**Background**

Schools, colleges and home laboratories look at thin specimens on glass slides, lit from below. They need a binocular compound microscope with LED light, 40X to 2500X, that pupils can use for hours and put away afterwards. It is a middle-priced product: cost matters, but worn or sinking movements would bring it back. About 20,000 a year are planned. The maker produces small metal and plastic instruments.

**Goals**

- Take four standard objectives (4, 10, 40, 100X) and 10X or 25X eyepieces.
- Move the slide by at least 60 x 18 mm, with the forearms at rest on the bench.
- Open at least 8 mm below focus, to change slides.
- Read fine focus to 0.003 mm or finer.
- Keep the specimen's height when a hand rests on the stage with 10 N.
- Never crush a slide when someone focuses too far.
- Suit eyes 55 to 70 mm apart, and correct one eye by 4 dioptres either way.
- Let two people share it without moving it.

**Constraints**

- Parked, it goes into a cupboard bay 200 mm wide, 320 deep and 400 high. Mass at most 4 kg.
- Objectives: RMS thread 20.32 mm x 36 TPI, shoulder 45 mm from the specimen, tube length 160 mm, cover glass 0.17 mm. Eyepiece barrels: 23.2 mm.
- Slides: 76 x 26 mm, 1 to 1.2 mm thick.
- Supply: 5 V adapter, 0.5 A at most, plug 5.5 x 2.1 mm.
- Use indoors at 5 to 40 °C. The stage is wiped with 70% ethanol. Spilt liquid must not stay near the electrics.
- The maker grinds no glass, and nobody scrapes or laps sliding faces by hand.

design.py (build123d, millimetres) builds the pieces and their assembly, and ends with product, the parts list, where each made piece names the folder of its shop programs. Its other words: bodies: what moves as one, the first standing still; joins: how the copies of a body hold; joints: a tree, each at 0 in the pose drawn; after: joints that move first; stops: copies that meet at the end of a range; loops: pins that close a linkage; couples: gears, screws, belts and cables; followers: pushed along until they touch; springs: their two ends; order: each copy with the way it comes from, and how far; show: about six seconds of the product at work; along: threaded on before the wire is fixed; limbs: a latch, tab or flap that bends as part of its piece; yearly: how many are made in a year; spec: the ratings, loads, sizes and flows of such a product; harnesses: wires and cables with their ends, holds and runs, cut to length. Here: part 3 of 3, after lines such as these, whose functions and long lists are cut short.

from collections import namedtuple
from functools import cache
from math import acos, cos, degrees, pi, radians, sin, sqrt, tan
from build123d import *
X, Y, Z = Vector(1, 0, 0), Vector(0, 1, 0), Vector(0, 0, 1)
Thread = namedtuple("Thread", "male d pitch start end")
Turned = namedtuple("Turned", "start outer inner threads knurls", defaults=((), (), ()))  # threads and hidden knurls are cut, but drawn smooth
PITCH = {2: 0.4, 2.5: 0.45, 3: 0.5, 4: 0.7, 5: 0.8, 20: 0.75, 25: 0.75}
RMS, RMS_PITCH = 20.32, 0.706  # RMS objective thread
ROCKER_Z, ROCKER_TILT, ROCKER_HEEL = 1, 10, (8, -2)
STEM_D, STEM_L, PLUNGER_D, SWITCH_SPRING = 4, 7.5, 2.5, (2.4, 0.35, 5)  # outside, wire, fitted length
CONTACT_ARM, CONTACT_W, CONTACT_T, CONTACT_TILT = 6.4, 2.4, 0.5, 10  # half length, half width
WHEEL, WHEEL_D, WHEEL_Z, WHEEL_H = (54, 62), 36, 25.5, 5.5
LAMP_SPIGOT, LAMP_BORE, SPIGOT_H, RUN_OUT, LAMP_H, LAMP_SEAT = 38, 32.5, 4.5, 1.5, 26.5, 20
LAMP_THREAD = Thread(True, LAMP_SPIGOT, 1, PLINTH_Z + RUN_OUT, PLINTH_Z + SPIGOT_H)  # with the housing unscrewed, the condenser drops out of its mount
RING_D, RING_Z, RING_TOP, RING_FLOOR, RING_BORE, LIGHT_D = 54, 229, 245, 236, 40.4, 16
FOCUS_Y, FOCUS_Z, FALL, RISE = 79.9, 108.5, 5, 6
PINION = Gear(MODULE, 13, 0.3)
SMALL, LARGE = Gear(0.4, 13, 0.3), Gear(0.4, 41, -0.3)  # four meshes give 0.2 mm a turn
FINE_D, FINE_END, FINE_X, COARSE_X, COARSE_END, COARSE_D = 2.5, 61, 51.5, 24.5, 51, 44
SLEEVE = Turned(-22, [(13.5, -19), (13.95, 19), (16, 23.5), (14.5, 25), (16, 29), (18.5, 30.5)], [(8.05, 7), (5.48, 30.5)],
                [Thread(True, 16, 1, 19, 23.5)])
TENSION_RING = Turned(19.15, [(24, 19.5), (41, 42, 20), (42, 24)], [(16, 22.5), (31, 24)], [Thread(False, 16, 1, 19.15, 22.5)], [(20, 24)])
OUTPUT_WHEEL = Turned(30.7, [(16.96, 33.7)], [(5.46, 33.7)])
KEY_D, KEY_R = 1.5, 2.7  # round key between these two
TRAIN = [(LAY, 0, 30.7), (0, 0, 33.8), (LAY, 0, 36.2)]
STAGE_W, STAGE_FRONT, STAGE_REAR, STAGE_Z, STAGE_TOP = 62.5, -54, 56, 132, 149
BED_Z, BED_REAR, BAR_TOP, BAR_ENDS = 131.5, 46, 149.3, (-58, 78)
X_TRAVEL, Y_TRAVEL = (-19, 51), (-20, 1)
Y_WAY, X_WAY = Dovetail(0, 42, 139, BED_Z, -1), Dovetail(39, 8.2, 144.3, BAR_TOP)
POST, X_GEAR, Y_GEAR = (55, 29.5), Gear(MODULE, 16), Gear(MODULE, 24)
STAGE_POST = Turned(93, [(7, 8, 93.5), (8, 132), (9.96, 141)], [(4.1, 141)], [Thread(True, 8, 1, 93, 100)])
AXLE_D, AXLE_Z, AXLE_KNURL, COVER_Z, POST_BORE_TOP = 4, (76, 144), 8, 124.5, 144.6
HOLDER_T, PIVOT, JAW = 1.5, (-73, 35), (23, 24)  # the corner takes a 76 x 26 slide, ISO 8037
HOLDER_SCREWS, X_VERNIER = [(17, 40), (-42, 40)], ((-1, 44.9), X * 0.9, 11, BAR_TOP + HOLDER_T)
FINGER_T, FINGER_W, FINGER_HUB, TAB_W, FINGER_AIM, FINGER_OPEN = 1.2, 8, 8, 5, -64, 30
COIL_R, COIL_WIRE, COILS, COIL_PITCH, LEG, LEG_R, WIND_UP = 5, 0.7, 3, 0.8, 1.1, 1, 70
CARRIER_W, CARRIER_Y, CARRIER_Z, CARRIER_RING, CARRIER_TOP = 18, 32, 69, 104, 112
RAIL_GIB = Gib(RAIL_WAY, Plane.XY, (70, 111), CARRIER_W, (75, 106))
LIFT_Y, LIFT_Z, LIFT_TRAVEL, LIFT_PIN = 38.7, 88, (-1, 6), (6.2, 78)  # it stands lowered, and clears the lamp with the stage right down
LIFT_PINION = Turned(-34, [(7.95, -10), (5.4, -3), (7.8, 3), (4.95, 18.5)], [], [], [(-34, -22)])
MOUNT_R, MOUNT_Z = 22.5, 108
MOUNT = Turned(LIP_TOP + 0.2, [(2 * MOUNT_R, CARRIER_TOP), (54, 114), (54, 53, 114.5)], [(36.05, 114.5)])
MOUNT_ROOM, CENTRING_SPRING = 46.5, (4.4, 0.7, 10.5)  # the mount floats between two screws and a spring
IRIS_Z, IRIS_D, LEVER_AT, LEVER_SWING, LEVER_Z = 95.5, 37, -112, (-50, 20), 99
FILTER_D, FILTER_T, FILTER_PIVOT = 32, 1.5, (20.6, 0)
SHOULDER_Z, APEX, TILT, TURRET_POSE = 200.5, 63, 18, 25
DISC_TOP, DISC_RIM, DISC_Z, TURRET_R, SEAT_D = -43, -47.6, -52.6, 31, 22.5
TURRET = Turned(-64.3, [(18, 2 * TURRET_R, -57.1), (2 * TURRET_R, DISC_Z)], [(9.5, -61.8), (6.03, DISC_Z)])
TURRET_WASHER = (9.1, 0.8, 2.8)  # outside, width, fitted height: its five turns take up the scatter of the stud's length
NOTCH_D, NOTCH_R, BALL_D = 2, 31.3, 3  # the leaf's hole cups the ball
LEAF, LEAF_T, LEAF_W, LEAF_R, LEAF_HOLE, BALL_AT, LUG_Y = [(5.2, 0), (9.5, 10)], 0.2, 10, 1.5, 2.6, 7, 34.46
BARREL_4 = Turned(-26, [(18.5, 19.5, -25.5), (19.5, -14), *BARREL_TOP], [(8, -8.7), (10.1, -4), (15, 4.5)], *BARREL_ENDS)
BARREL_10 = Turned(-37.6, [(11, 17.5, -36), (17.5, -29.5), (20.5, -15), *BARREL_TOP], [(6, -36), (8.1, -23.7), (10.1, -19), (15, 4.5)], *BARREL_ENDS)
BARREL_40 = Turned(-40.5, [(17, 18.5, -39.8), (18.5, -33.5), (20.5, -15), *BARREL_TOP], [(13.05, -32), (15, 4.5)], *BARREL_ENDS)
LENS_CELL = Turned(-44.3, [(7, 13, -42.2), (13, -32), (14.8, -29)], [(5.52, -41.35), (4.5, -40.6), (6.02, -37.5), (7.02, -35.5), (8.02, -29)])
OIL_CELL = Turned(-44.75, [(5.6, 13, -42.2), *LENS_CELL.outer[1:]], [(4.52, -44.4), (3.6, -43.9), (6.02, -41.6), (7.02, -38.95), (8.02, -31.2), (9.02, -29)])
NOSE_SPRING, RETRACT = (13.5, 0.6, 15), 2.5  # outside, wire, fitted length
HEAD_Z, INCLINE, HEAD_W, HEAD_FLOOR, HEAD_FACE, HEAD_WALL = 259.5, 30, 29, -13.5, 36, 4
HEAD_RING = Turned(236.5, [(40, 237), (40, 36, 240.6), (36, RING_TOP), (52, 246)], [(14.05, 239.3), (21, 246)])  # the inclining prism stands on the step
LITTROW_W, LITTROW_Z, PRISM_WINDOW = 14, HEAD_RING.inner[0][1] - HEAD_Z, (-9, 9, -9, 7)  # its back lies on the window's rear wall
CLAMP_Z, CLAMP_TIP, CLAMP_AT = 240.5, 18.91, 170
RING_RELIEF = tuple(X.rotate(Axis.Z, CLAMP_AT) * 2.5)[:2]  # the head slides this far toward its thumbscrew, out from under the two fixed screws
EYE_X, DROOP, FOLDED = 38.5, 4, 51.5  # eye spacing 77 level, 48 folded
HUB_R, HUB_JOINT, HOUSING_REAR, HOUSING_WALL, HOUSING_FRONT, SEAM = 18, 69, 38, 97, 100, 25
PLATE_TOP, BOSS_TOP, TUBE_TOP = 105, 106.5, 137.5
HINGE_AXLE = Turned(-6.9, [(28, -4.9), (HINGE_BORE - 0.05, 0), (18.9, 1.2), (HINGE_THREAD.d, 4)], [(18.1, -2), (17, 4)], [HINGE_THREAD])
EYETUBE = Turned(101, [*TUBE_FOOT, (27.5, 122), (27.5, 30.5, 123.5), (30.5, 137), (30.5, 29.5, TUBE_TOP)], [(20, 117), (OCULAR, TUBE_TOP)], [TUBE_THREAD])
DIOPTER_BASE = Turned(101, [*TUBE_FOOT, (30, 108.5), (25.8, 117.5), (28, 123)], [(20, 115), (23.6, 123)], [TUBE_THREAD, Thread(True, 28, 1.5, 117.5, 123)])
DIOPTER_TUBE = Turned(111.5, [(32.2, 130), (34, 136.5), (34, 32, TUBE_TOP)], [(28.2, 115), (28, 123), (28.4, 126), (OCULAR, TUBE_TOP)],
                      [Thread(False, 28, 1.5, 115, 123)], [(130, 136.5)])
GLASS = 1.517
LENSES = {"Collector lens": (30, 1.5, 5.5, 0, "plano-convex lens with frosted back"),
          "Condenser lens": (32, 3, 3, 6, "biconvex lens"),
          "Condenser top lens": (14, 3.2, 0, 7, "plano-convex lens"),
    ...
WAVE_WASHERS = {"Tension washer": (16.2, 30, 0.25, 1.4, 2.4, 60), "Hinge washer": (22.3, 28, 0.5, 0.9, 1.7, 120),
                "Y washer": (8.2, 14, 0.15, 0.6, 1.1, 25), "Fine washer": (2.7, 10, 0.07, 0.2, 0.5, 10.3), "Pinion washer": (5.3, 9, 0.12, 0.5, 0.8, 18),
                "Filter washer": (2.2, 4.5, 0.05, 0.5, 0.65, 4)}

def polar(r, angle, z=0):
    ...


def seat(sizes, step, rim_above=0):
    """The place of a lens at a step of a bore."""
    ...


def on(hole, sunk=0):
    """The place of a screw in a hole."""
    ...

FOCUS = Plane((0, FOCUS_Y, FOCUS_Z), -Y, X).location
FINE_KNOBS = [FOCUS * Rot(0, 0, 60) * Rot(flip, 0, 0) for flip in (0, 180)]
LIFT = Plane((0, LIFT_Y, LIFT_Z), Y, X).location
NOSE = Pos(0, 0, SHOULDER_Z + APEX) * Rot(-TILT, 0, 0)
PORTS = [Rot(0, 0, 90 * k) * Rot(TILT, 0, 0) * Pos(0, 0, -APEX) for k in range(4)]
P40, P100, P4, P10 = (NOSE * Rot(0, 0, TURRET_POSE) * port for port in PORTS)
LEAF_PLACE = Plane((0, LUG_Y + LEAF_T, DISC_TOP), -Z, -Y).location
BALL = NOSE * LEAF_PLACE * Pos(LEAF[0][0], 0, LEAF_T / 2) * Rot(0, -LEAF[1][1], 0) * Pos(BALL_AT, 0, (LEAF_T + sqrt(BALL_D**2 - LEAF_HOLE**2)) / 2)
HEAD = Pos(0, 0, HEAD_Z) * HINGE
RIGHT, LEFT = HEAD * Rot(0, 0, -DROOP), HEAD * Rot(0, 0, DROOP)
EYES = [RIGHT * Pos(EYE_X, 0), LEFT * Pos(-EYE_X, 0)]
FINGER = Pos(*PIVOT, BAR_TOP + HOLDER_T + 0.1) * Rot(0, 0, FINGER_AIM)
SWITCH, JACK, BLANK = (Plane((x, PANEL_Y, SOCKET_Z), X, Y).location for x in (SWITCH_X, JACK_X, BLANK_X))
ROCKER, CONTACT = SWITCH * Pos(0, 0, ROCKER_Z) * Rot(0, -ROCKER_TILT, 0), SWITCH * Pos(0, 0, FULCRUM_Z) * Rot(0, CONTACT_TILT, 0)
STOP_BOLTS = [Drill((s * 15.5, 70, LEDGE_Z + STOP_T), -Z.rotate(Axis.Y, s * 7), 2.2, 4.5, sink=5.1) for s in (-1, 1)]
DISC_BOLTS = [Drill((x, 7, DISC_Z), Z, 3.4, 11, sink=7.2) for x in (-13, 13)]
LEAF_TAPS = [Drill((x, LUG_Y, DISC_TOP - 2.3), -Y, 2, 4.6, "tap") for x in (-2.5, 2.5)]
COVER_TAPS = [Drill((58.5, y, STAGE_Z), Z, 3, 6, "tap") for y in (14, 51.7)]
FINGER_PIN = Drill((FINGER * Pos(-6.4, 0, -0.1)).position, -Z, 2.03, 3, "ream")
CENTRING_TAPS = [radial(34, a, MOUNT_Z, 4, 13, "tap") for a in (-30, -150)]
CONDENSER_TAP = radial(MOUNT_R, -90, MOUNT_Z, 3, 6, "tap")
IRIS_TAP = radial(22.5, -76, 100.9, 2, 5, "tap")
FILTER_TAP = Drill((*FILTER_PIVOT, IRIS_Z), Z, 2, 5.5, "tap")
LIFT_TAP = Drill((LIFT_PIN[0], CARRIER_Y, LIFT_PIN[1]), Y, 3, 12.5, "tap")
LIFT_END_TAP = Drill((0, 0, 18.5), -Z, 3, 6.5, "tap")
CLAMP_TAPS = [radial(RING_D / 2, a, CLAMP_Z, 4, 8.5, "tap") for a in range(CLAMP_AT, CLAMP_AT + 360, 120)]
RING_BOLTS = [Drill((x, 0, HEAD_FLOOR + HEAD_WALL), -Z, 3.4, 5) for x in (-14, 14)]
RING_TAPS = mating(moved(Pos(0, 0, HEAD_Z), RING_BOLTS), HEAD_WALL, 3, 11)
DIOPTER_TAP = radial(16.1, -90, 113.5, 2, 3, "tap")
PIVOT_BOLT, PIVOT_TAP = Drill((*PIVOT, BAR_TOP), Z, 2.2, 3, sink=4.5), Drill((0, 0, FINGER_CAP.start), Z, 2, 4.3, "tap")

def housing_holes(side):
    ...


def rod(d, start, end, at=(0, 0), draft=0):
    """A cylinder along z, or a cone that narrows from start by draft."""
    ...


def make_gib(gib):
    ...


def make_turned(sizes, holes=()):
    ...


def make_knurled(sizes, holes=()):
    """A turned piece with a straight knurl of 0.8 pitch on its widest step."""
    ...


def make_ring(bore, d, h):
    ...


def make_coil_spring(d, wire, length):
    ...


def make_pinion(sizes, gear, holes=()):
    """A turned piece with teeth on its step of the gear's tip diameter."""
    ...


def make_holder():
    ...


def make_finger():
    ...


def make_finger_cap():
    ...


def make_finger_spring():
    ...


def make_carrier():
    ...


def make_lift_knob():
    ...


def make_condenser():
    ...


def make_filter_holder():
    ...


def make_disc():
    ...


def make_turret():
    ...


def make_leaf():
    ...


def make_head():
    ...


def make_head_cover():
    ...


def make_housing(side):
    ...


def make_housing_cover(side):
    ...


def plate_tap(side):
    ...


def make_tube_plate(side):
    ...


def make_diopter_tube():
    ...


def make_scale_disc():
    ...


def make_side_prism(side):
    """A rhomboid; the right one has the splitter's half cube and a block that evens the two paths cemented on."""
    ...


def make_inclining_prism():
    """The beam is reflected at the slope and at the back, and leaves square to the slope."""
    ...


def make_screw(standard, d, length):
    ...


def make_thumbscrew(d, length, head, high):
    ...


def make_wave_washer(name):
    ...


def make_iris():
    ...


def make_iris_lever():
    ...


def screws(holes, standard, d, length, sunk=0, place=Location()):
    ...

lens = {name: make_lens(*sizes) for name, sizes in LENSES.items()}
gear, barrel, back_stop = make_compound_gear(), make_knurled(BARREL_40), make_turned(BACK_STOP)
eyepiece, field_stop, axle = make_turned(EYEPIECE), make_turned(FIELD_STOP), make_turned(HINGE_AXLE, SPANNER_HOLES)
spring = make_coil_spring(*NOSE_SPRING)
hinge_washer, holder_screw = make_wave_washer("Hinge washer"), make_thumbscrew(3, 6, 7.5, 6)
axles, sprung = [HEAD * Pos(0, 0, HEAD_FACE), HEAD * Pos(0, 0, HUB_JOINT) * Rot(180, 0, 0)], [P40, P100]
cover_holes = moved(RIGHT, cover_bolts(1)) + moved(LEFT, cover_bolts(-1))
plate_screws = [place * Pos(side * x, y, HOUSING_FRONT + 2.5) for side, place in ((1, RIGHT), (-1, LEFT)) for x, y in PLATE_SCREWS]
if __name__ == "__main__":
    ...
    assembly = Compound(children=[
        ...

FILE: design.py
        *screws(COVER_TAPS, "ISO7045", 3, 12, COVER_Z - STAGE_Z),  # Control cover screw
        Location() * make_holder(),  # Slide holder-1
        *[Pos(x, y, BAR_TOP + HOLDER_T) * holder_screw for x, y in HOLDER_SCREWS],  # Holder screw
        FINGER * make_finger(),  # Finger-1
        FINGER * make_finger_spring(),  # Finger spring-1
        FINGER * make_finger_cap(),  # Finger cap-1
        *screws([PIVOT_BOLT], "ISO10642", 2, 5),  # Finger screw
        on(FINGER_PIN, HOLDER_T + 0.1) * rod(2, 0, 3),  # Finger pin-1

        Location() * make_carrier(),  # Condenser carrier-1
        Location() * make_gib(RAIL_GIB),  # Condenser gib-1
        *screws([LIFT_TAP], "ISO4026", 3, 12, 0.8),  # Carrier stop screw
        LIFT * make_pinion(LIFT_PINION, PINION, [LIFT_END_TAP]),  # Condenser pinion-1
        LIFT * make_lift_knob(),  # Condenser knob-1
        LIFT * Pos(0, 0, CARRIER_W) * make_wave_washer("Pinion washer"),  # Pinion washer-1
        LIFT * on(LIFT_END_TAP) * make_ring(3.2, 9, 0.8),  # End washer-1
        *screws([LIFT_END_TAP], "ISO7045", 3, 6, -0.8, LIFT),  # End screw
        Location() * make_turned(MOUNT, [CONDENSER_TAP]),  # Condenser mount-1
        *screws(CENTRING_TAPS, "ISO4026", 4, 12, -0.5),  # Centring screw
        Plane((0, MOUNT_R, MOUNT_Z), z_dir=Y).location * make_coil_spring(*CENTRING_SPRING),  # Centring spring-1
        on(CONDENSER_TAP, -11.5) * make_thumbscrew(3, 16, 7, 9),  # Condenser screw-1
        Location() * make_condenser(),  # Condenser body-1
        Pos(0, 0, 122.5) * lens["Condenser lens"],  # Condenser lens-1
        Pos(0, 0, 139.2) * lens["Condenser top lens"],  # Condenser top lens-1
        Pos(0, 0, LEVER_Z - 3) * make_iris(),  # Iris-1
        Pos(0, 0, LEVER_Z) * Rot(0, 0, LEVER_AT) * make_iris_lever(),  # Iris lever-1
        *screws([IRIS_TAP], "ISO4026", 2, 4),  # Iris screw
        Pos(0, 0, IRIS_Z) * make_filter_holder(),  # Filter holder-1
        Pos(0, 0, IRIS_Z - 1.7) * rod(FILTER_D, 0, FILTER_T),  # Blue filter-1
        Pos(*FILTER_PIVOT, IRIS_Z - 3.3) * make_wave_washer("Filter washer"),  # Filter washer-1
        *screws([FILTER_TAP], "ISO7045", 2, 8, -3.3),  # Filter screw

        NOSE * make_disc(),  # Nosepiece disc-1
        *screws(DISC_BOLTS, "ISO10642", 3, 16, 0.24, NOSE),  # Disc screw
        NOSE * Rot(0, 0, TURRET_POSE) * make_turret(),  # Turret-1
        NOSE * seat(TURRET, 0, -TURRET_WASHER[2]) * make_coil_spring(*TURRET_WASHER),  # Turret washer-1
        NOSE * Pos(0, 0, DISC_Z) * make_turned(Turned(-14.5, [(10, -12), (5.98, 0), (5, 8)], [(3, -12.5), (0, 8)])),  # Turret stud-1
        NOSE * LEAF_PLACE * make_leaf(),  # Detent leaf-1
        BALL * Sphere(BALL_D / 2),  # Detent ball-1
        *screws(LEAF_TAPS, "ISO7045", 2, 4, -LEAF_T, NOSE),  # Leaf screw
        P4 * make_knurled(BARREL_4),  # Barrel 4X-1
        P10 * make_knurled(BARREL_10),  # Barrel 10X-1
        *[port * barrel for port in sprung],  # Sprung barrel
        P40 * make_turned(LENS_CELL),  # Lens cell-1
        P100 * make_turned(OIL_CELL),  # Oil cell-1
        *[port * Pos(0, 0, -29) * spring for port in sprung],  # Nose spring
        *[port * back_stop for port in sprung],  # Back stop
        P4 * seat(BARREL_4, 0) * lens["Doublet 4X"],  # Doublet 4X-1
        P10 * seat(BARREL_10, 1) * lens["Rear doublet"],  # Rear doublet-1
        P10 * seat(BARREL_10, 0) * lens["Middle doublet"],  # Middle doublet-1
        P40 * seat(LENS_CELL, 0, -LENSES["Front lens 40X"][1]) * lens["Front lens 40X"],  # Front lens 40X-1
        P40 * seat(LENS_CELL, 1) * lens["Small doublet"],  # Small doublet-1
        P40 * seat(LENS_CELL, 2) * lens["Doublet 40X"],  # Doublet 40X-1
        P40 * seat(LENS_CELL, 3) * lens["Rear lens 40X"],  # Rear lens 40X-1
        P100 * seat(OIL_CELL, 0, -LENSES["Front lens 100X"][1]) * lens["Front lens 100X"],  # Front lens 100X-1
        P100 * seat(OIL_CELL, 1) * lens["Second lens 100X"],  # Second lens 100X-1
        P100 * seat(OIL_CELL, 2) * lens["Third lens 100X"],  # Third lens 100X-1
        P100 * seat(OIL_CELL, 3, 0.15) * lens["Doublet 100X"],  # Doublet 100X-1
        P100 * seat(OIL_CELL, 4) * lens["Rear lens 100X"],  # Rear lens 100X-1

        Location() * make_turned(HEAD_RING, RING_TAPS),  # Head dovetail-1
        Pos(0, 0, HEAD_Z + LITTROW_Z - LENSES["Relay lens"][1]) * lens["Relay lens"],  # Relay lens-1
        on(CLAMP_TAPS[0], RING_D / 2 - CLAMP_TIP - 25) * make_thumbscrew(4, 25, 6.5, 18),  # Head thumbscrew-1

        *screws(CLAMP_TAPS[1:], "ISO4026", 4, 8, RING_D / 2 - CLAMP_TIP - 8),  # Head set screw
        Pos(0, 0, HEAD_Z) * make_head(),  # Head body-1
        *screws(RING_BOLTS, "ISO7045", 3, 10, 0, Pos(0, 0, HEAD_Z)),  # Dovetail screw
        Pos(0, 0, HEAD_Z) * make_inclining_prism(),  # Inclining prism-1
        Pos(0, 0, HEAD_Z) * make_head_cover(),  # Head cover-1
        *[place * axle for place in axles],  # Hinge axle
        *[place * Pos(0, 0, -HEAD_WALL - 0.9) * hinge_washer for place in axles],  # Hinge washer
        axles[0] * seat(HINGE_AXLE, 0, -LENSES["Tube lens"][1]) * lens["Tube lens"],  # Tube lens-1
        RIGHT * make_housing(1),  # Right housing-1
        LEFT * make_housing(-1),  # Left housing-1
        RIGHT * make_side_prism(1),  # Splitter prism-1
        LEFT * make_side_prism(-1),  # Rhomboid prism-1
        RIGHT * make_housing_cover(1),  # Right cover-1
        LEFT * make_housing_cover(-1),  # Left cover-1
        *screws(cover_holes, "ISO10642", 2, 6),  # Cover screw
        RIGHT * make_tube_plate(1),  # Right tube plate-1
        LEFT * make_tube_plate(-1),  # Left tube plate-1
        *[place * make_screw("ISO4762", 2.5, 5) for place in plate_screws],  # Tube plate screw
        LEFT * Pos(0, 0, HOUSING_FRONT) * make_scale_disc(),  # Scale disc-1
        EYES[0] * make_turned(EYETUBE),  # Eyetube-1
        EYES[1] * make_turned(DIOPTER_BASE),  # Diopter base-1
        EYES[1] * make_diopter_tube(),  # Diopter tube-1
        *screws([DIOPTER_TAP], "ISO4026", 2, 3, 0.15, EYES[1]),  # Diopter screw
        *[eye * Pos(0, 0, TUBE_TOP) * eyepiece for eye in EYES],  # Eyepiece
        *[eye * Pos(0, 0, TUBE_TOP) * field_stop for eye in EYES],  # Field stop
        *[eye * Pos(0, 0, TUBE_TOP + 6.5) * lens["Field lens"] for eye in EYES],  # Field lens
        *[eye * Pos(0, 0, TUBE_TOP + 25.5) * lens["Eye lens"] for eye in EYES],  # Eye lens
    ])


def made(material, finish, *names, **more):
    return {name: {"folder": name.lower().replace(" ", "_"), "material": material, "finish": finish, **more} for name in names}


def bought(what, material, finish, grams, **more):
    return {"bought": what, "material": material, "finish": finish, "grams": grams, **more}


def point(place, x=0, y=0, z=0):
    return list((place * Pos(x, y, z)).position)


def threads(listed, place=Location()):
    return [{"male": t.male, "d": t.d, "pitch": t.pitch, "from": point(place, z=t.start), "to": point(place, z=t.end)} for t in listed]


def thumbscrew(d, length):
    return bought(f"knurled thumb screw M{d} x {length}, slim head", "nickel brass", "nickel", d - 1, threads=threads([Thread(True, d, PITCH[d], -length, 0)]))


def bought_lens(d, rim, top, bottom, kind, top_d=0, bottom_d=0):
    upper, lower = ((GLASS - 1) * 2 * bulge / ((across or d)**2 / 4 + bulge**2) for bulge, across in ((top, top_d), (bottom, bottom_d)))
    focal = 1 / (upper + lower - upper * lower * (rim + top + bottom) / GLASS)
    return bought(f"{kind} {d} mm, f {focal:.3g} mm", "glass", "clear", round(d * d * (rim + (top + bottom) / 2) / 500, 2))


def wave_washer(bore, d, t, fitted, free, newtons):
    return bought(f"wave spring washer {bore} x {d} x {t}, free height {free}, {newtons} N at {fitted}", "spring steel", "bright steel",
                  round((d * d - bore * bore) * t / 160, 3), flexible=True)


def copies(names):
    """Copies from a list such as "Arm, Arm screw-1-2-3"; a name alone is its first copy."""
    return [f"{name}-{k}" for name, *numbers in (item.split("-") for item in names.split(", ")) for k in numbers or [1]]


def joined(kind, *groups):
    return [[other, first, kind] for first, *others in map(copies, groups) for other in others]


def joint(name, kind, parent, place, span=None, holds_by=None, way=1, **more):
    return {"name": name, "type": kind, "on": parent, "moves": name, "at": point(place), "axis": list(Plane(place).z_dir * way),
            **({"range": span} if span else {}), **({"holds_by": copies(holds_by)} if holds_by else {}), **more}


def put(way, travel, *steps):
    return [{"put": [step] if step[0] == "@" else copies(step), "from": list(way), "travel": travel} for step in steps]


def screwed_in(holes, names):
    return [step for hole, name in zip(holes, copies(names)) for step in put(-hole.way, 20, name)]


def group(name, first, *steps):
    return {"group": name, "steps": [{"put": copies(first)}, *steps]}


def feed(gear):
    """Millimetres of rack for a degree of its pinion."""
    return pi * gear.module * gear.teeth / 360


def turns(travel, gear):
    return [t / feed(gear) for t in travel]


def act(name, joint, grip, at, curve, *by):
    return {"act": name, "joint": joint, "from": curve[0][0], "to": curve[-1][0], "grip": copies(grip)[0], "at": at, "hold": "Base-1",
            "by": [copies(item) if ", " in item else item for item in by], "curve": curve, "source": "worked"}


A380, ALU, BRASS, STEEL, STAINLESS = "aluminium A380", "aluminium 6061-T6", "brass C360", "free-cutting steel 11SMnPb30", "stainless steel 304"
BLUE, BLACK = "#35638c plastic", "black anodised"
ALONG, ACROSS, NOSE_UP = Plane(HEAD).z_dir, Plane(HEAD).y_dir, Plane(NOSE).z_dir
SWITCH_NAME = "snap-in rocker switch 21 x 15, on-off, 6 A, tabs 4.8, 3 N; spring 2.5 N/mm, free length 7"
POT_NAME, IRIS_NAME = "PCB potentiometer 9 mm, 1k linear, no bush, D shaft 17", "iris diaphragm 37 mm, aperture 2 to 26, with lever"

pieces = {
    **made(A380, "white paint", "Base", "Head body"),
    **made("aluminium A356", "white paint", "Arm"),
    **made(A380, "black paint", "Carriage", "Stage plate", "Condenser carrier", "Right housing", "Left housing"),
    **made("zinc", "black paint", "Stage bed", "Nosepiece disc", "Right tube plate", "Left tube plate"),
    **made("ABS", BLUE, "Right rest", "Left rest", "Fine knob", "Head cover"),
    **made("ABS", "black plastic", "Tray", "Thumbwheel", "Lamp housing", "Right coarse knob", "Left coarse knob", "Y knob", "X knob", "Control cover",
           "Condenser knob", "Filter holder", "Right cover", "Left cover", "Scale disc"),
    **made("alloy steel 42CrMo4", "bright steel", "Compound gear", "Output wheel"),
    **made(ALU, BLACK, "Tension ring", "Focus slide", "Cross slide", "Condenser body", "Back stop", "Eyetube", "Diopter tube", "Eyepiece",
           "Field stop", "Head dovetail"),
    **made(ALU, "aluminium", "Knob mount", "Condenser mount"),
    **made(BRASS, "brass", "Focus sleeve", "Fine pinion", "Focus rack", "Control post", "Fine bush", "Focus gib", "Condenser gib"),
    **made(BRASS, "blackened brass", "Hinge axle", "X gib", "Y gib"),
    **made(BRASS, "nickel", "X rack", "Y rack", "Condenser rail"),
    **made(BRASS, "chrome", "Turret", "Sprung barrel", "Finger cap"),
    **made(BRASS, "chrome", "Barrel 4X", "Barrel 10X", "Lens cell", "Oil cell", inside="black paint"),
    **made(BRASS, "black paint", "Diopter base"),
    **made(STEEL, "blackened steel", "Focus pinion", "Condenser pinion", "Y pinion", "X pinion"),
    **made("stainless steel 303", "stainless steel", "Fine shaft", "X axle"),
    **made("aluminium 1050-H14", "aluminium", "Heat sink"),
    **made("silicone", "grey rubber", "Thermal pad"),
    **made("steel DC01", "white paint", "Stop plate"),
    **made(STAINLESS, "stainless steel", "Slide holder", "Finger", "Tab washer"),
    **made("stainless spring steel 301", "stainless steel", "Detent leaf", flexible=True),
    **made("spring steel", "bright steel", "Finger spring", "Nose spring", "Centring spring", "X spring"),
    **made("soda-lime glass", "blue glass", "Blue filter"),
    **made("FR4", "green plastic", "Dimmer board", "LED board"),
    **{name: bought_lens(*sizes) for name, sizes in LENSES.items()},
    **{name: {"bought": size} for size, names in {
        "ISO7045 M3x20": ["Foot screw"], "ISO7045 M3x12": ["Control cover screw"], "ISO7045 M3x10": ["Y rack screw", "Dovetail screw", "Heat sink screw"],
        "ISO7045 M3x6": ["Board screw", "End screw"], "ISO7045 M2x8": ["Filter screw"], "ISO7045 M2x4": ["Leaf screw"],
        "ISO4762 M5x12": ["Arm screw"], "ISO4762 M4x12": ["Bed screw"], "ISO4762 M2.5x5": ["Tube plate screw"], "ISO10642 M2x8": ["Stop plate screw"],
        "ISO10642 M2x5": ["Finger screw"], "ISO10642 M3x16": ["Slide screw", "Disc screw"], "ISO10642 M2x6": ["X rack screw", "Cover screw"],
        "ISO4026 M4x12": ["Centring screw"], "ISO4026 M4x8": ["Head set screw"], "ISO4026 M3x12": ["Carrier stop screw"],
        "ISO4026 M2.5x6": ["Gib screw"], "ISO4026 M2.5x5": ["Carriage set screw"], "ISO4026 M2x4": ["Iris screw", "Fine knob screw"], "ISO4026 M2x3": ["Diopter screw"],
        "ISO4035 M8x1": ["Socket nut", "Post nut"], "ISO4032 M3": ["Stop nut"],
        "ISO2338 2.5x20": ["Lay pin"], "ISO2338 3x14": ["Stop pin"], "ISO2338 2x3": ["Finger pin"], "ISO2338 1.5x3": ["Key pin"],
        "ISO7089 M4": ["X washer"], "INSERT M2x3": ["Fine knob insert"], "BALL 3": ["Detent ball"], "JACK 5.5x2.1": ["Power socket"]}.items() for name in names},
    "Foot": bought("rubber foot 12 x 6, screw hole M3, 3 kg", "rubber", "black rubber", 0.9),
    "Switch": bought(SWITCH_NAME, "pa66", "black plastic", 2.5), "Rocker": bought(SWITCH_NAME, "pa66", "black plastic", 0.9),
    "Switch spring": bought(SWITCH_NAME, "spring steel", "bright steel", 0.04), "Switch plunger": bought(SWITCH_NAME, "pa66", "white plastic", 0.02),
    "Contact blade": bought(SWITCH_NAME, "brass", "silver", 0.25),
    "Hole plug": bought("hole plug 10 mm, flat head 13, panel 0.8 to 3.2", "pa66", "black plastic", 0.5),
    "Potentiometer": bought(POT_NAME, "zinc steel", "zinc steel", 2), "Potentiometer shaft": bought(POT_NAME, "pa66", "black plastic", 0.5),
    "Iris": bought(IRIS_NAME, "aluminium", BLACK, 9), "Iris lever": bought(IRIS_NAME, "stainless steel", "stainless steel", 2),
    "Stop screw": thumbscrew(3, 16), "Holder screw": thumbscrew(3, 6),
    "Condenser screw": thumbscrew(3, 16) | {"finish": "blackened steel"}, "Head thumbscrew": thumbscrew(4, 25) | {"finish": "blackened steel"},
    **{name: wave_washer(*sizes) for name, sizes in WAVE_WASHERS.items()},
    "Turret washer": bought("five-turn wave spring washer 7.5 x 9.1 x 0.25, 2.5 waves, free height 3.8, 15 N at 2.8", "spring steel", "bright steel", 0.2, flexible=True),
    "End washer": bought("large washer ISO7093 M3", "zinc steel", "zinc steel", 0.3),
    "Turret stud": bought("low head shoulder screw 6 x 12, M5", "stainless steel", "stainless steel", 5, threads=threads([Thread(True, 5, 0.8, 0, 8)])),
    "Inclining prism": bought("Littrow prism 30-60-90, 14 mm, mirrored back, BK7", "glass", "clear", 6),
    "Splitter prism": bought("rhomboid prism 18 x 18 with 50/50 splitter and path block, offset 38.5, BK7", "glass", "clear", 53),
    "Rhomboid prism": bought("rhomboid prism 18 x 18, offset 38.5, BK7", "glass", "clear", 31),
}
for name in ("Head set screw", "Centring screw", "Carriage set screw"):
    pieces[name]["finish"] = "stainless steel"
for name, sizes in {"Focus sleeve": SLEEVE, "Tension ring": TENSION_RING, "Control post": STAGE_POST, "Barrel 4X": BARREL_4,
                    "Barrel 10X": BARREL_10, "Sprung barrel": BARREL_40, "Hinge axle": HINGE_AXLE, "Eyetube": EYETUBE, "Diopter base": DIOPTER_BASE,
                    "Diopter tube": DIOPTER_TUBE}.items():
    pieces[name]["threads"] = threads(sizes.threads)
for name, holes in {"Right housing": housing_holes(1)[:2], "Right tube plate": [plate_tap(1)], "Left tube plate": [plate_tap(-1)]}.items():
    pieces[name]["threads"] = [t for h in holes for t in threads([Thread(False, h.d, PITCH[h.d], -h.depth, 0)], on(h))]
pieces["Base"]["threads"] = threads([LAMP_THREAD])
pieces["Lamp housing"]["threads"] = threads([LAMP_THREAD._replace(male=False, start=RUN_OUT, end=SPIGOT_H + 0.5)])
pieces["Turret"]["threads"] = [t for port in PORTS for t in threads([Thread(False, RMS, RMS_PITCH, 0, 5)], port)]

product = {
    # 40X to 1000X as drawn: the spare 25X eyepieces and the 5 V adapter are left out
    "name": "Binocular compound LED microscope 40X-2500X",
    "yearly": 20000,
    "pieces": pieces,
    "bodies": {name: copies(names) for name, names in {
        "frame": "Base, Arm",
        "switch": "Rocker, Switch spring", "plunger": "Switch plunger", "contact": "Contact blade",
        "dimmer": "Thumbwheel, Potentiometer shaft",
        "coarse": "Right coarse knob, Knob mount, Lay pin, Fine bush-1",
        "pinion": "Focus pinion, Key pin, Left coarse knob, Fine bush-2",
        "output": "Output wheel",
        "fine": "Fine shaft, Fine pinion, Fine knob-1-2, Fine knob insert-1-2, Fine knob screw-1-2, Fine washer-1-2",
        "gear 1": "Compound gear-1", "gear 2": "Compound gear-2", "gear 3": "Compound gear-3",
        "lift": "Focus slide, Focus rack, Slide screw-1-2-3-4, Carriage, Carriage set screw-1-2-3, Condenser rail, Stage bed, Bed screw-1-2-3-4, Y rack, Y rack screw-1-2",
        "stage y": "Stage plate, Y gib, X gib, Gib screw-5-6-7-8-9-10, Stop pin-1-2, Control post, Y washer, Post nut, Control cover, Control cover screw-1-2",
        "y knob": "Y knob, Y pinion",
        "x knob": "X knob, X axle, X pinion, X washer, X spring",
        "stage x": "Cross slide, X rack, X rack screw-1-2, Slide holder, Holder screw-1-2, Finger cap, Finger screw, Finger pin, Finger spring",
        "finger": "Finger",
        "condenser": "Condenser carrier, Condenser gib, Gib screw-11-12, Carrier stop screw, Condenser mount, Centring screw-1-2, Condenser screw, Condenser body, "
                     "Condenser lens, Condenser top lens, Centring spring, Iris, Iris screw, Filter washer, Filter screw",
        "condenser knob": "Condenser knob, Condenser pinion, Pinion washer, End washer, End screw",
        "iris": "Iris lever",
        "filter": "Filter holder, Blue filter",
        "turret": "Turret, Barrel 4X, Barrel 10X, Sprung barrel-1-2, Back stop-1-2, Nose spring-1-2, Doublet 4X, Rear doublet, Middle doublet",
        "nose 40X": "Lens cell, Front lens 40X, Small doublet, Doublet 40X, Rear lens 40X",
        "nose 100X": "Oil cell, Front lens 100X, Second lens 100X, Third lens 100X, Doublet 100X, Rear lens 100X",
        "head clamp": "Head thumbscrew",
        "head": "Head body, Head dovetail, Relay lens, Dovetail screw-1-2, Inclining prism, Head cover, Hinge washer-1",
        "right tube": "Right housing, Hinge axle-1-2, Tube lens, Splitter prism, Right cover, Cover screw-1-2-3-4, Right tube plate, Tube plate screw-1-2, Eyetube",
        "left tube": "Left housing, Hinge washer-2, Rhomboid prism, Left cover, Cover screw-5-6-7-8, Left tube plate, Tube plate screw-3-4, Scale disc, Diopter base",
        "diopter": "Diopter tube, Diopter screw",
        "right eyepiece": "Eyepiece-1, Field stop-1, Field lens-1, Eye lens-1",
        "left eyepiece": "Eyepiece-2, Field stop-2, Field lens-2, Eye lens-2"}.items()},
    "joins": [
        *joined("glue", "Base, Right rest, Left rest", "Lamp housing, Collector lens", "Knob mount, Right coarse knob", "Arm, Focus sleeve",
                "Condenser body, Condenser lens, Condenser top lens", "Filter holder, Blue filter", "Barrel 4X, Doublet 4X",
                "Barrel 10X, Rear doublet, Middle doublet", "Lens cell, Front lens 40X, Small doublet, Doublet 40X, Rear lens 40X",
                "Oil cell, Front lens 100X, Second lens 100X, Third lens 100X, Doublet 100X, Rear lens 100X",
                "Inclining prism, Relay lens, Head dovetail", "Head body, Inclining prism, Head cover",
                "Hinge axle-1, Tube lens", "Right housing, Splitter prism", "Left housing, Rhomboid prism, Scale disc",
                "Eyepiece-1, Field stop-1, Field lens-1, Eye lens-1", "Eyepiece-2, Field stop-2, Field lens-2, Eye lens-2"),
        *joined("press", "Potentiometer shaft, Thumbwheel", "Knob mount, Lay pin", "Focus pinion, Left coarse knob", "Right coarse knob, Fine bush-1",
                "Left coarse knob, Fine bush-2", "Fine knob-1, Fine knob insert-1", "Fine knob-2, Fine knob insert-2",
                "Fine shaft, Fine pinion", "Stage plate, Stop pin-1-2", "Y pinion, Y knob", "X axle, X pinion, X knob", "Condenser pinion, Condenser knob"),
        *joined("glue", "Stage plate, Control post", "Slide holder, Finger pin", "Sprung barrel-1, Back stop-1", "Sprung barrel-2, Back stop-2"),  # retainer
        *joined("glue", "Arm, Head set screw-1-2", "Diopter tube, Diopter screw", "Condenser carrier, Carrier stop screw", "Control post, Post nut",
                "Condenser body, Filter screw", "Finger cap, Finger screw", "Right housing, Hinge axle-1-2", "Nosepiece disc, Turret stud",
                "Condenser pinion, End screw", "Left tube plate, Diopter base"),  # thread lock
        *joined("snap", "Tray, Switch, Hole plug"),
        *joined("solder", "Dimmer board, Potentiometer")],
    "joints": [
        joint("switch", "hinge", "frame", ROCKER * Rot(-90, 0, 0), [0, 2 * ROCKER_TILT], "Switch plunger, Contact blade"),
        joint("plunger", "slide", "switch", ROCKER * Pos(0, 0, -STEM_L), [0, 0.5]),
        joint("contact", "hinge", "frame", CONTACT * Rot(90, 0, 0), [0, 2 * CONTACT_TILT]),
        joint("dimmer", "hinge", "frame", Pos(*WHEEL, WHEEL_Z), [0, 300], "Potentiometer, Potentiometer shaft", -1),
        # The lift's stops end coarse, pinion and fine; forced on, a knob slips on the other knob's washers
        joint("coarse", "hinge", "frame", FOCUS, turns((-FALL, RISE), PINION), "Tension washer, Knob mount", -1),
        joint("output", "hinge", "coarse", FOCUS * Pos(0, 0, OUTPUT_WHEEL.start), way=-1),
        joint("pinion", "hinge", "frame", FOCUS, way=-1),
        joint("fine", "hinge", "coarse", FOCUS, None, "Fine washer-1, Fine bush-1", -1),
        *[joint(f"gear {k + 1}", "hinge", "coarse", FOCUS * Pos(at), way=-1) for k, at in enumerate(TRAIN)],
        joint("lift", "slide", "frame", Pos(0, 62, FOCUS_Z), [-FALL, RISE]),
        joint("stage y", "slide", "lift", Plane((0, 0, 135), z_dir=Y).location, Y_TRAVEL),
        joint("stage x", "slide", "stage y", Plane((0, X_WAY.middle, 147), z_dir=X).location, X_TRAVEL),
        joint("y knob", "hinge", "stage y", Pos(*POST, 110), turns(Y_TRAVEL, Y_GEAR), "Y washer, Y knob"),
        joint("x knob", "hinge", "stage y", Pos(*POST, 110), turns(X_TRAVEL, X_GEAR), "X washer, Control post", -1),
        joint("finger", "hinge", "stage x", FINGER, [0, FINGER_OPEN], way=-1),
        joint("condenser", "slide", "lift", Pos(0, 45, LIFT_Z), LIFT_TRAVEL),
        joint("condenser knob", "hinge", "condenser", LIFT, turns(LIFT_TRAVEL, PINION), "Pinion washer, Condenser carrier", -1),
        joint("iris", "hinge", "condenser", Pos(0, 0, LEVER_Z), LEVER_SWING, "Iris, Iris lever"),
        joint("filter", "hinge", "condenser", Pos(*FILTER_PIVOT, IRIS_Z), [0, 185], "Filter washer, Filter holder"),
        joint("turret", "hinge", "frame", NOSE * Pos(0, 0, DISC_Z), None, "Detent ball, Turret"),
        joint("nose 40X", "slide", "turret", P40 * Pos(0, 0, -36), [0, RETRACT]),
        joint("nose 100X", "slide", "turret", P100 * Pos(0, 0, -36), [0, RETRACT]),
        joint("head clamp", "screw", "frame", on(CLAMP_TAPS[0]), [0, 4200], pitch=PITCH[4], comes_out=True),
        joint("head", "hinge", "frame", Pos(0, 0, RING_TOP), None, "Head thumbscrew, Head dovetail", after={"head clamp": 90}),
        joint("right tube", "hinge", "head", HEAD * Pos(0, 0, HEAD_FACE), None, "Hinge washer-1, Hinge axle-1", -1),
        joint("left tube", "hinge", "right tube", HEAD * Pos(0, 0, HUB_JOINT), [-70, 2 * (FOLDED - DROOP)], "Hinge washer-2, Hinge axle-2"),
        joint("diopter", "screw", "left tube", EYES[1] * Pos(0, 0, 120), [-720, 720], pitch=1.5),  # held by its greased thread
        # The eyepieces also turn in their tubes
        joint("right eyepiece", "slide", "right tube", EYES[0] * Pos(0, 0, TUBE_TOP), [0, 25], loose=True),
        joint("left eyepiece", "slide", "diopter", EYES[1] * Pos(0, 0, TUBE_TOP), [0, 25], loose=True)],
    "stops": [{"joint": name, "at": at, "between": copies(pair)} for name, ends, pair in (
        ("switch", [0, 2 * ROCKER_TILT], "Rocker, Switch"), ("contact", [0, 2 * CONTACT_TILT], "Contact blade, Switch"),
        ("lift", [-FALL], "Focus slide, Base"), ("lift", [RISE], "Focus rack, Stop screw"),
        ("coarse", turns([-FALL], PINION), "Focus slide, Base"), ("coarse", turns([RISE], PINION), "Focus rack, Stop screw"),
        ("stage y", Y_TRAVEL, "Stop pin-2, Stage bed"), ("stage x", X_TRAVEL, "Cross slide, Stop pin-1"),
        ("finger", [0, FINGER_OPEN], "Finger, Finger pin"), ("condenser", LIFT_TRAVEL, "Carrier stop screw, Condenser rail"),
        ("nose 40X", [0], "Lens cell, Sprung barrel-1"), ("nose 40X", [RETRACT], "Lens cell, Back stop-1"),
        ("nose 100X", [0], "Oil cell, Sprung barrel-2"), ("nose 100X", [RETRACT], "Oil cell, Back stop-2"),
        ("head clamp", [0], "Head thumbscrew, Head dovetail"), ("filter", [0], "Filter holder, Condenser body"),
        ("diopter", [-720], "Diopter tube, Diopter base"), ("diopter", [720], "Diopter screw, Diopter base")) for at in ends],
    "couples": [{"follows": follows, "drive": drive, "ratio": ratio, "between": copies(pair)} for follows, drive, ratio, pair in (
        ("gear 3", "fine", -SMALL.teeth / LARGE.teeth, "Compound gear-3, Fine pinion"),
        ("gear 2", "gear 3", -SMALL.teeth / LARGE.teeth, "Compound gear-2-3"),
        ("gear 1", "gear 2", -SMALL.teeth / LARGE.teeth, "Compound gear-1-2"),
        ("output", "gear 1", -SMALL.teeth / LARGE.teeth, "Output wheel, Compound gear-1"),
        ("lift", "pinion", feed(PINION), "Focus rack, Focus pinion"),
        ("stage y", "y knob", feed(Y_GEAR), "Y rack, Y pinion"),
        ("stage x", "x knob", feed(X_GEAR), "X rack, X pinion"),
        ("condenser", "condenser knob", feed(PINION), "Condenser rail, Condenser pinion"))],
    "limbs": [{"name": "detent", "of": "Detent leaf-1", "box": [[LEAF[0][0], -6, -1], [16, 6, 4]], "at": point(NOSE * LEAF_PLACE, LEAF[0][0]),
               "axis": list(-Plane(NOSE * LEAF_PLACE).y_dir), "range": [-1, 6], "with": ["Detent ball-1"]}],
    # The gear train rides in the right coarse knob: through the key, the pinion turns by the sum of coarse and fine.
    "loops": [{"between": ["output", "pinion"], "at": point(FOCUS, KEY_R, 0, OUTPUT_WHEEL.start + 1.5), "axis": [1, 0, 0]}],
    "followers": [{"joint": "detent", "between": copies("Detent ball, Turret"), "toward": 1},
                  {"joint": "plunger", "between": copies("Switch plunger, Contact blade"), "toward": -1},
                  {"joint": "contact", "between": copies("Contact blade, Switch plunger"), "toward": 1}],
    "springs": [
        {"copy": "Switch spring-1", "from": ["switch", point(ROCKER)], "to": ["plunger", point(ROCKER, z=-SWITCH_SPRING[2])]},
        {"copy": "Finger spring-1", "from": ["stage x", point(FINGER, COIL_R, LEG_R, 6.5)], "to": ["finger", point(FINGER, COIL_R, -LEG_R, 0.3)]},
        {"copy": "Nose spring-1", "from": ["turret", point(P40, z=-14)], "to": ["nose 40X", point(P40, z=-29)]},
        {"copy": "Nose spring-2", "from": ["turret", point(P100, z=-14)], "to": ["nose 100X", point(P100, z=-29)]}],
    "order": [
        {"put": ["Arm-1"]},
        group("sleeve", "Focus sleeve", *put(-X, 60, "Knob mount", "Tension washer", "Tab washer", "Tension ring"), *put(X, 25, "Lay pin")),
        *put(X, 50, "@sleeve"),
        group("carriage", "Carriage", *put(Y, 25, "Focus slide", "Focus rack", "Slide screw-1-2"), *put(-Y, 35, "Condenser rail", "Slide screw-3-4"),
              *put(X, 20, "Carriage set screw-1-2-3")),
        *put(-Z, 100, "@carriage", "Focus gib"), *put(X, 20, "Gib screw-1-2-3-4"),
        *put(-X, 70, "Focus pinion", "Left coarse knob", "Fine bush-2"),
        group("fine shaft", "Fine shaft", *put(X, 25, "Fine pinion")),
        group("gear case", "Right coarse knob", *put(X, 10, "Fine bush-1")),
        *[group(f"fine knob {k}", f"Fine knob-{k}", *put(Plane(FINE_KNOBS[0]).x_dir, 20, f"Fine knob insert-{k}")) for k in (1, 2)],
        *put(X, 115, "Key pin", "Output wheel", "Compound gear-1", "Compound gear-2", "Compound gear-3", "@fine shaft", "@gear case",
             "Fine washer-1", "@fine knob 1"),
        *put(-X, 20, "Fine washer-2", "@fine knob 2"),
        *put(Plane(FINE_KNOBS[0]).x_dir, 20, "Fine knob screw-1-2"),
        *put(Z, 20, "Stop plate"), *screwed_in(STOP_BOLTS, "Stop plate screw-1-2"), *put(Z, 20, "Stop nut", "Stop screw"),
        *put(-NOSE_UP, 30, "Nosepiece disc", "Disc screw-1-2", "Turret", "Turret washer", "Turret stud"),
        *put(Plane(NOSE).y_dir, 10, "Detent ball", "Detent leaf", "Leaf screw-1-2"),
        group("cross slide", "Cross slide", *put(-Z, 10, "X rack", "X rack screw-1-2")),
        group("control", "X axle", *put(Z, 70, "Control post", "X pinion")),
        group("stage", "Stage plate", *put(X, 130, "@cross slide", "X gib"), *put(Y, 15, "Gib screw-8-9-10"),
              *put(-Y, 115, "Stage bed", "Y gib"), *put(-X, 25, "Gib screw-5-6-7"),
              *put(-Z, 65, "Stop pin-1-2", "Y rack", "Y rack screw-1-2", "@control", "Y pinion", "Control cover", "Control cover screw-1-2", "Y knob",
                   "Y washer", "Post nut", "X washer", "X spring", "X knob")),
        *put(-Y, 100, "@stage"),
        *put(-Z, 20, "Bed screw-1-2-3-4"),
        group("condenser", "Condenser body", *put(-Z, 60, "Condenser top lens", "Condenser lens", "Iris, Iris lever"),
              *put(-IRIS_TAP.way, 10, "Iris screw")),
        group("filter", "Filter holder", *put(Z, 5, "Blue filter")),
        group("carrier", "Condenser carrier", *put(-Y, 15, "Centring spring"), *put(Z, 15, "Condenser mount"),
              *screwed_in(CENTRING_TAPS, "Centring screw-1-2"),
              *put(-Z, 60, "@condenser", "@filter", "Filter washer", "Filter screw"), *put(-Y, 20, "Condenser screw")),
        *put(-Z, 90, "@carrier", "Condenser gib"), *put(X, 12, "Gib screw-11-12"),
        *put(-Y, 20, "Carrier stop screw"),
        *put(-X, 45, "Condenser pinion", "Condenser knob"),
        *put(X, 10, "Pinion washer", "End washer", "End screw"),
        group("dimmer", "Dimmer board", *put(Z, 20, "Potentiometer, Potentiometer shaft", "Thumbwheel")),
        group("base", "Base", *put(Z, 30, "Right rest", "Left rest", "Lamp housing", "Collector lens")),
        *put(-Z, 60, "@base", "Arm screw-1-2-3", "LED board", "Thermal pad", "Heat sink", "Heat sink screw-1-2"),
        {"put": ["@dimmer"], "path": [[-7, 0, 0], [0, 0, -30]]},
        group("tray", "Tray", *put(Y, 25, "Switch, Rocker, Switch spring, Switch plunger, Contact blade", "Power socket", "Hole plug"), *put(-Y, 20, "Socket nut")),
        *put(-Z, 50, "Board screw-1-2", "@tray", "Foot-1-2-3-4", "Foot screw-1-2-3-4"),
        group("holder", "Slide holder", *put(Z, 10, "Finger pin", "Finger", "Finger spring", "Finger cap"), *put(-Z, 10, "Finger screw")),
        *put(Z, 12, "@holder", "Holder screw-1-2"),
        group("4X", "Barrel 4X", *put(Plane(P4).z_dir, 35, "Doublet 4X")),
        group("10X", "Barrel 10X", *put(Plane(P10).z_dir, 45, "Middle doublet", "Rear doublet")),
        group("dry cell", "Lens cell", *put(-Plane(P40).z_dir, 5, "Front lens 40X"), *put(Plane(P40).z_dir, 20, "Small doublet", "Doublet 40X", "Rear lens 40X")),
        group("oil cell", "Oil cell", *put(-Plane(P100).z_dir, 5, "Front lens 100X"),
              *put(Plane(P100).z_dir, 20, "Second lens 100X", "Third lens 100X", "Doublet 100X", "Rear lens 100X")),
        group("40X", "Sprung barrel-1", *put(Plane(P40).z_dir, 55, "@dry cell", "Nose spring-1", "Back stop-1")),
        group("100X", "Sprung barrel-2", *put(Plane(P100).z_dir, 55, "@oil cell", "Nose spring-2", "Back stop-2")),
        *[{"put": [f"@{power}"], "path": [list(Plane(port).z_dir * -6.5), [aside, 0, 0], [0, -80, 0]]}
          for power, port, aside in (("40X", P40, -18), ("10X", P10, 15), ("100X", P100, -10), ("4X", P4, 5))],
        group("prism", "Inclining prism", *put(-Z, 10, "Relay lens")),
        group("head", "Head body", *put(-Z, 10, "Head dovetail"), *put(Z, 50, "Dovetail screw-1-2"), *put(ALONG, 20, "Right housing"),
              *[{"put": [name], "path": [list(ALONG * -12), list(ACROSS * 50)]} for name in copies("Hinge washer, Hinge axle, Tube lens")],
              *put(Z, 70, "@prism"), *put(ACROSS, 50, "Head cover"),
              *put(ALONG, 70, "Left housing", "Hinge washer-2", "Hinge axle-2", "Scale disc"),
              *put(Plane(RIGHT).x_dir, 70, "Splitter prism", "Right cover"), *put(-Plane(LEFT).x_dir, 70, "Rhomboid prism", "Left cover"),
              *[step for k, (place, s) in enumerate(((RIGHT, -1), (RIGHT, 1), (LEFT, -1), (LEFT, 1)))
                for step in put(Plane(place).y_dir * s, 10, f"Cover screw-{2 * k + 1}-{2 * k + 2}")],
              *put(ALONG, 30, "Right tube plate", "Left tube plate", "Tube plate screw-1-2-3-4", "Eyetube", "Diopter base", "Diopter tube"),
              *put(-Plane(LEFT).y_dir, 10, "Diopter screw")),
        *screwed_in(CLAMP_TAPS[1:], "Head set screw-1-2"),
        {"put": ["@head"], "path": [list(Vector(RING_RELIEF) * 0.9), [0, 0, 20]]},
        *screwed_in(CLAMP_TAPS[:1], "Head thumbscrew"),
        *[group(f"eyepiece {k}", f"Eyepiece-{k}", *put(-ALONG, 55, f"Eye lens-{k}", f"Field lens-{k}", f"Field stop-{k}")) for k in (1, 2)],
        *put(ALONG, 25, "@eyepiece 1", "@eyepiece 2")],
    "harnesses": [
        {"name": "Lamp", "after": "Board screw-2",
         "ends": {"dimmer": {"board": "Dimmer board-1", "ref": "J2"}, "led": {"board": "LED board-1", "ref": "J1", "out": [0, 0, -1]}},
         "runs": [["dimmer", 85, [8, 36, 34], "led"]],
         "wires": [["+5V", "dimmer.1", "led.1", "AWG26 red", 0.3], ["LED", "dimmer.2", "led.2", "AWG26 black", 0.3]]},
        {"name": "Supply", "after": "Board screw-2",
         "ends": {"socket": {"on": "Power socket-1", "by": "solder", "at": point(JACK, z=-13), "out": [0, -1, 0], "row": [1, 0, 0], "pitch": 4},
                  "switch": {"on": "Switch-1", "by": "solder", "at": point(SWITCH, 3.5, 0, -20), "out": [0, -1, 0], "row": [1, 0, 0], "pitch": 7},
                  "dimmer": {"board": "Dimmer board-1", "ref": "J1"}},
         "holds": {"fork": {"at": [-6, 66, 36], "along": [1, 0, 0]}},
         "runs": [["socket", 50, "fork"], ["fork", 65, "switch"], ["fork", 50, "dimmer"]],
         "wires": [["INLET", "socket.1", "switch.1", "AWG26 red", 0.3], ["SWITCHED", "switch.2", "dimmer.1", "AWG26 red", 0.3],
                   ["GND", "socket.2", "dimmer.2", "AWG26 black", 0.3]]}],
    "spec": {
        "size": [173, 279, 354], "grams": 3400, "volts": 5, "watts": 1.5, "range_c": [5, 40],
        "mates": [["Turret-1", "RMS nosepiece"], *[[barrel, "RMS objective"] for barrel in copies("Barrel 4X, Barrel 10X, Sprung barrel")]],
        "work": [{"drive": drive, "by": "finger", "out": out, "travel": ends[1] - ends[0], "newtons": newtons} for drive, out, ends, newtons in (
            ("coarse", "lift", (-FALL, RISE), 2), ("x knob", "stage x", X_TRAVEL, 1), ("y knob", "stage y", Y_TRAVEL, 1))],
        "acts": [
            act("switch on", "switch", "Rocker", point(SWITCH, 6, 0, 4.4), [[0, 3.4], [8, 2.7], [12, -0.2], [19.5, -0.9], [20, 2]],
                "Switch spring-1", "Switch plunger, Contact blade"),
            act("set brightness", "dimmer", "Thumbwheel", point(Pos(*WHEEL, WHEEL_Z), WHEEL_D / 2, 0, 3), [[0, 6], [300, 6]], "grease"),
            act("open slide finger", "finger", "Finger", point(FINGER, 2.5, -22, 3.8), [[0, 1.4], [FINGER_OPEN, 2]], "Finger spring-1"),
            {"act": "lay slide in holder", "mate": "slide", "from": 0, "to": 30, "at": [JAW[0] - 38, JAW[1] - 13, STAGE_TOP], "hold": "Stage plate-1",
             "by": ["the slide's weight"], "curve": [[0, 0.05], [30, 0.05]], "source": "worked"},
            act("change objective", "turret", "Turret", point(NOSE, 0, -TURRET_R, DISC_Z - 2),
                [[-25, 0], [-24.8, 170], [-23, 60], [63, 60], [64.6, -40], [65, 0]], "Detent ball, Turret", "Turret washer, Turret", "grease"),
            act("coarse focus", "coarse", "Right coarse knob", point(FOCUS, -COARSE_D / 2, 0, 40), [[0, 130], [85, 130]], "Tension washer, Knob mount", "grease"),
            act("fine focus", "fine", "Fine knob", point(FOCUS, -17.2, 0, 60), [[0, 7], [360, 7]], "Fine washer, Fine bush", "grease"),
            act("move slide across", "x knob", "X knob", point(Pos(*POST), 11, 0, 73), [[0, 20], [360, 20]], "X washer, Control post", "grease"),
            act("move slide forward", "y knob", "Y knob", point(Pos(*POST), 12.4, 0, 92), [[0, 40], [-150, 40]], "Y washer, Y knob", "grease"),
            act("close iris", "iris", "Iris lever", list(polar(38, LEVER_AT, 94.3)), [[0, 0.6], [LEVER_SWING[0], 0.6]], "bought iris leaves"),
            act("set eye spacing", "left tube", "Left cover", point(LEFT, -58, 0, 85), [[0, 4], [60, 4]], "Hinge washer-2, Hinge axle-2", "grease"),
            act("set diopter", "diopter", "Diopter tube", point(EYES[1], -17, 0, 133), [[0, 30], [360, 30]], "grease")]},
    "show": [{"move": {"switch": 2 * ROCKER_TILT}, "seconds": 0.3}, {"light": True, "seconds": 0.3},
             {"move": {"dimmer": 200, "finger": FINGER_OPEN}, "seconds": 0.7},
             {"move": {"finger": 6.5, "turret": 90 - TURRET_POSE}, "seconds": 1},
             {"move": {"x knob": 300, "y knob": -90}, "seconds": 1},
             {"move": {"coarse": 85, "condenser knob": 100, "iris": -30}, "seconds": 1},
             {"move": {"turret": -TURRET_POSE, "fine": 200}, "seconds": 1},
             {"move": {"right tube": 30, "left tube": 60, "diopter": 180}, "seconds": 1.2}],
}
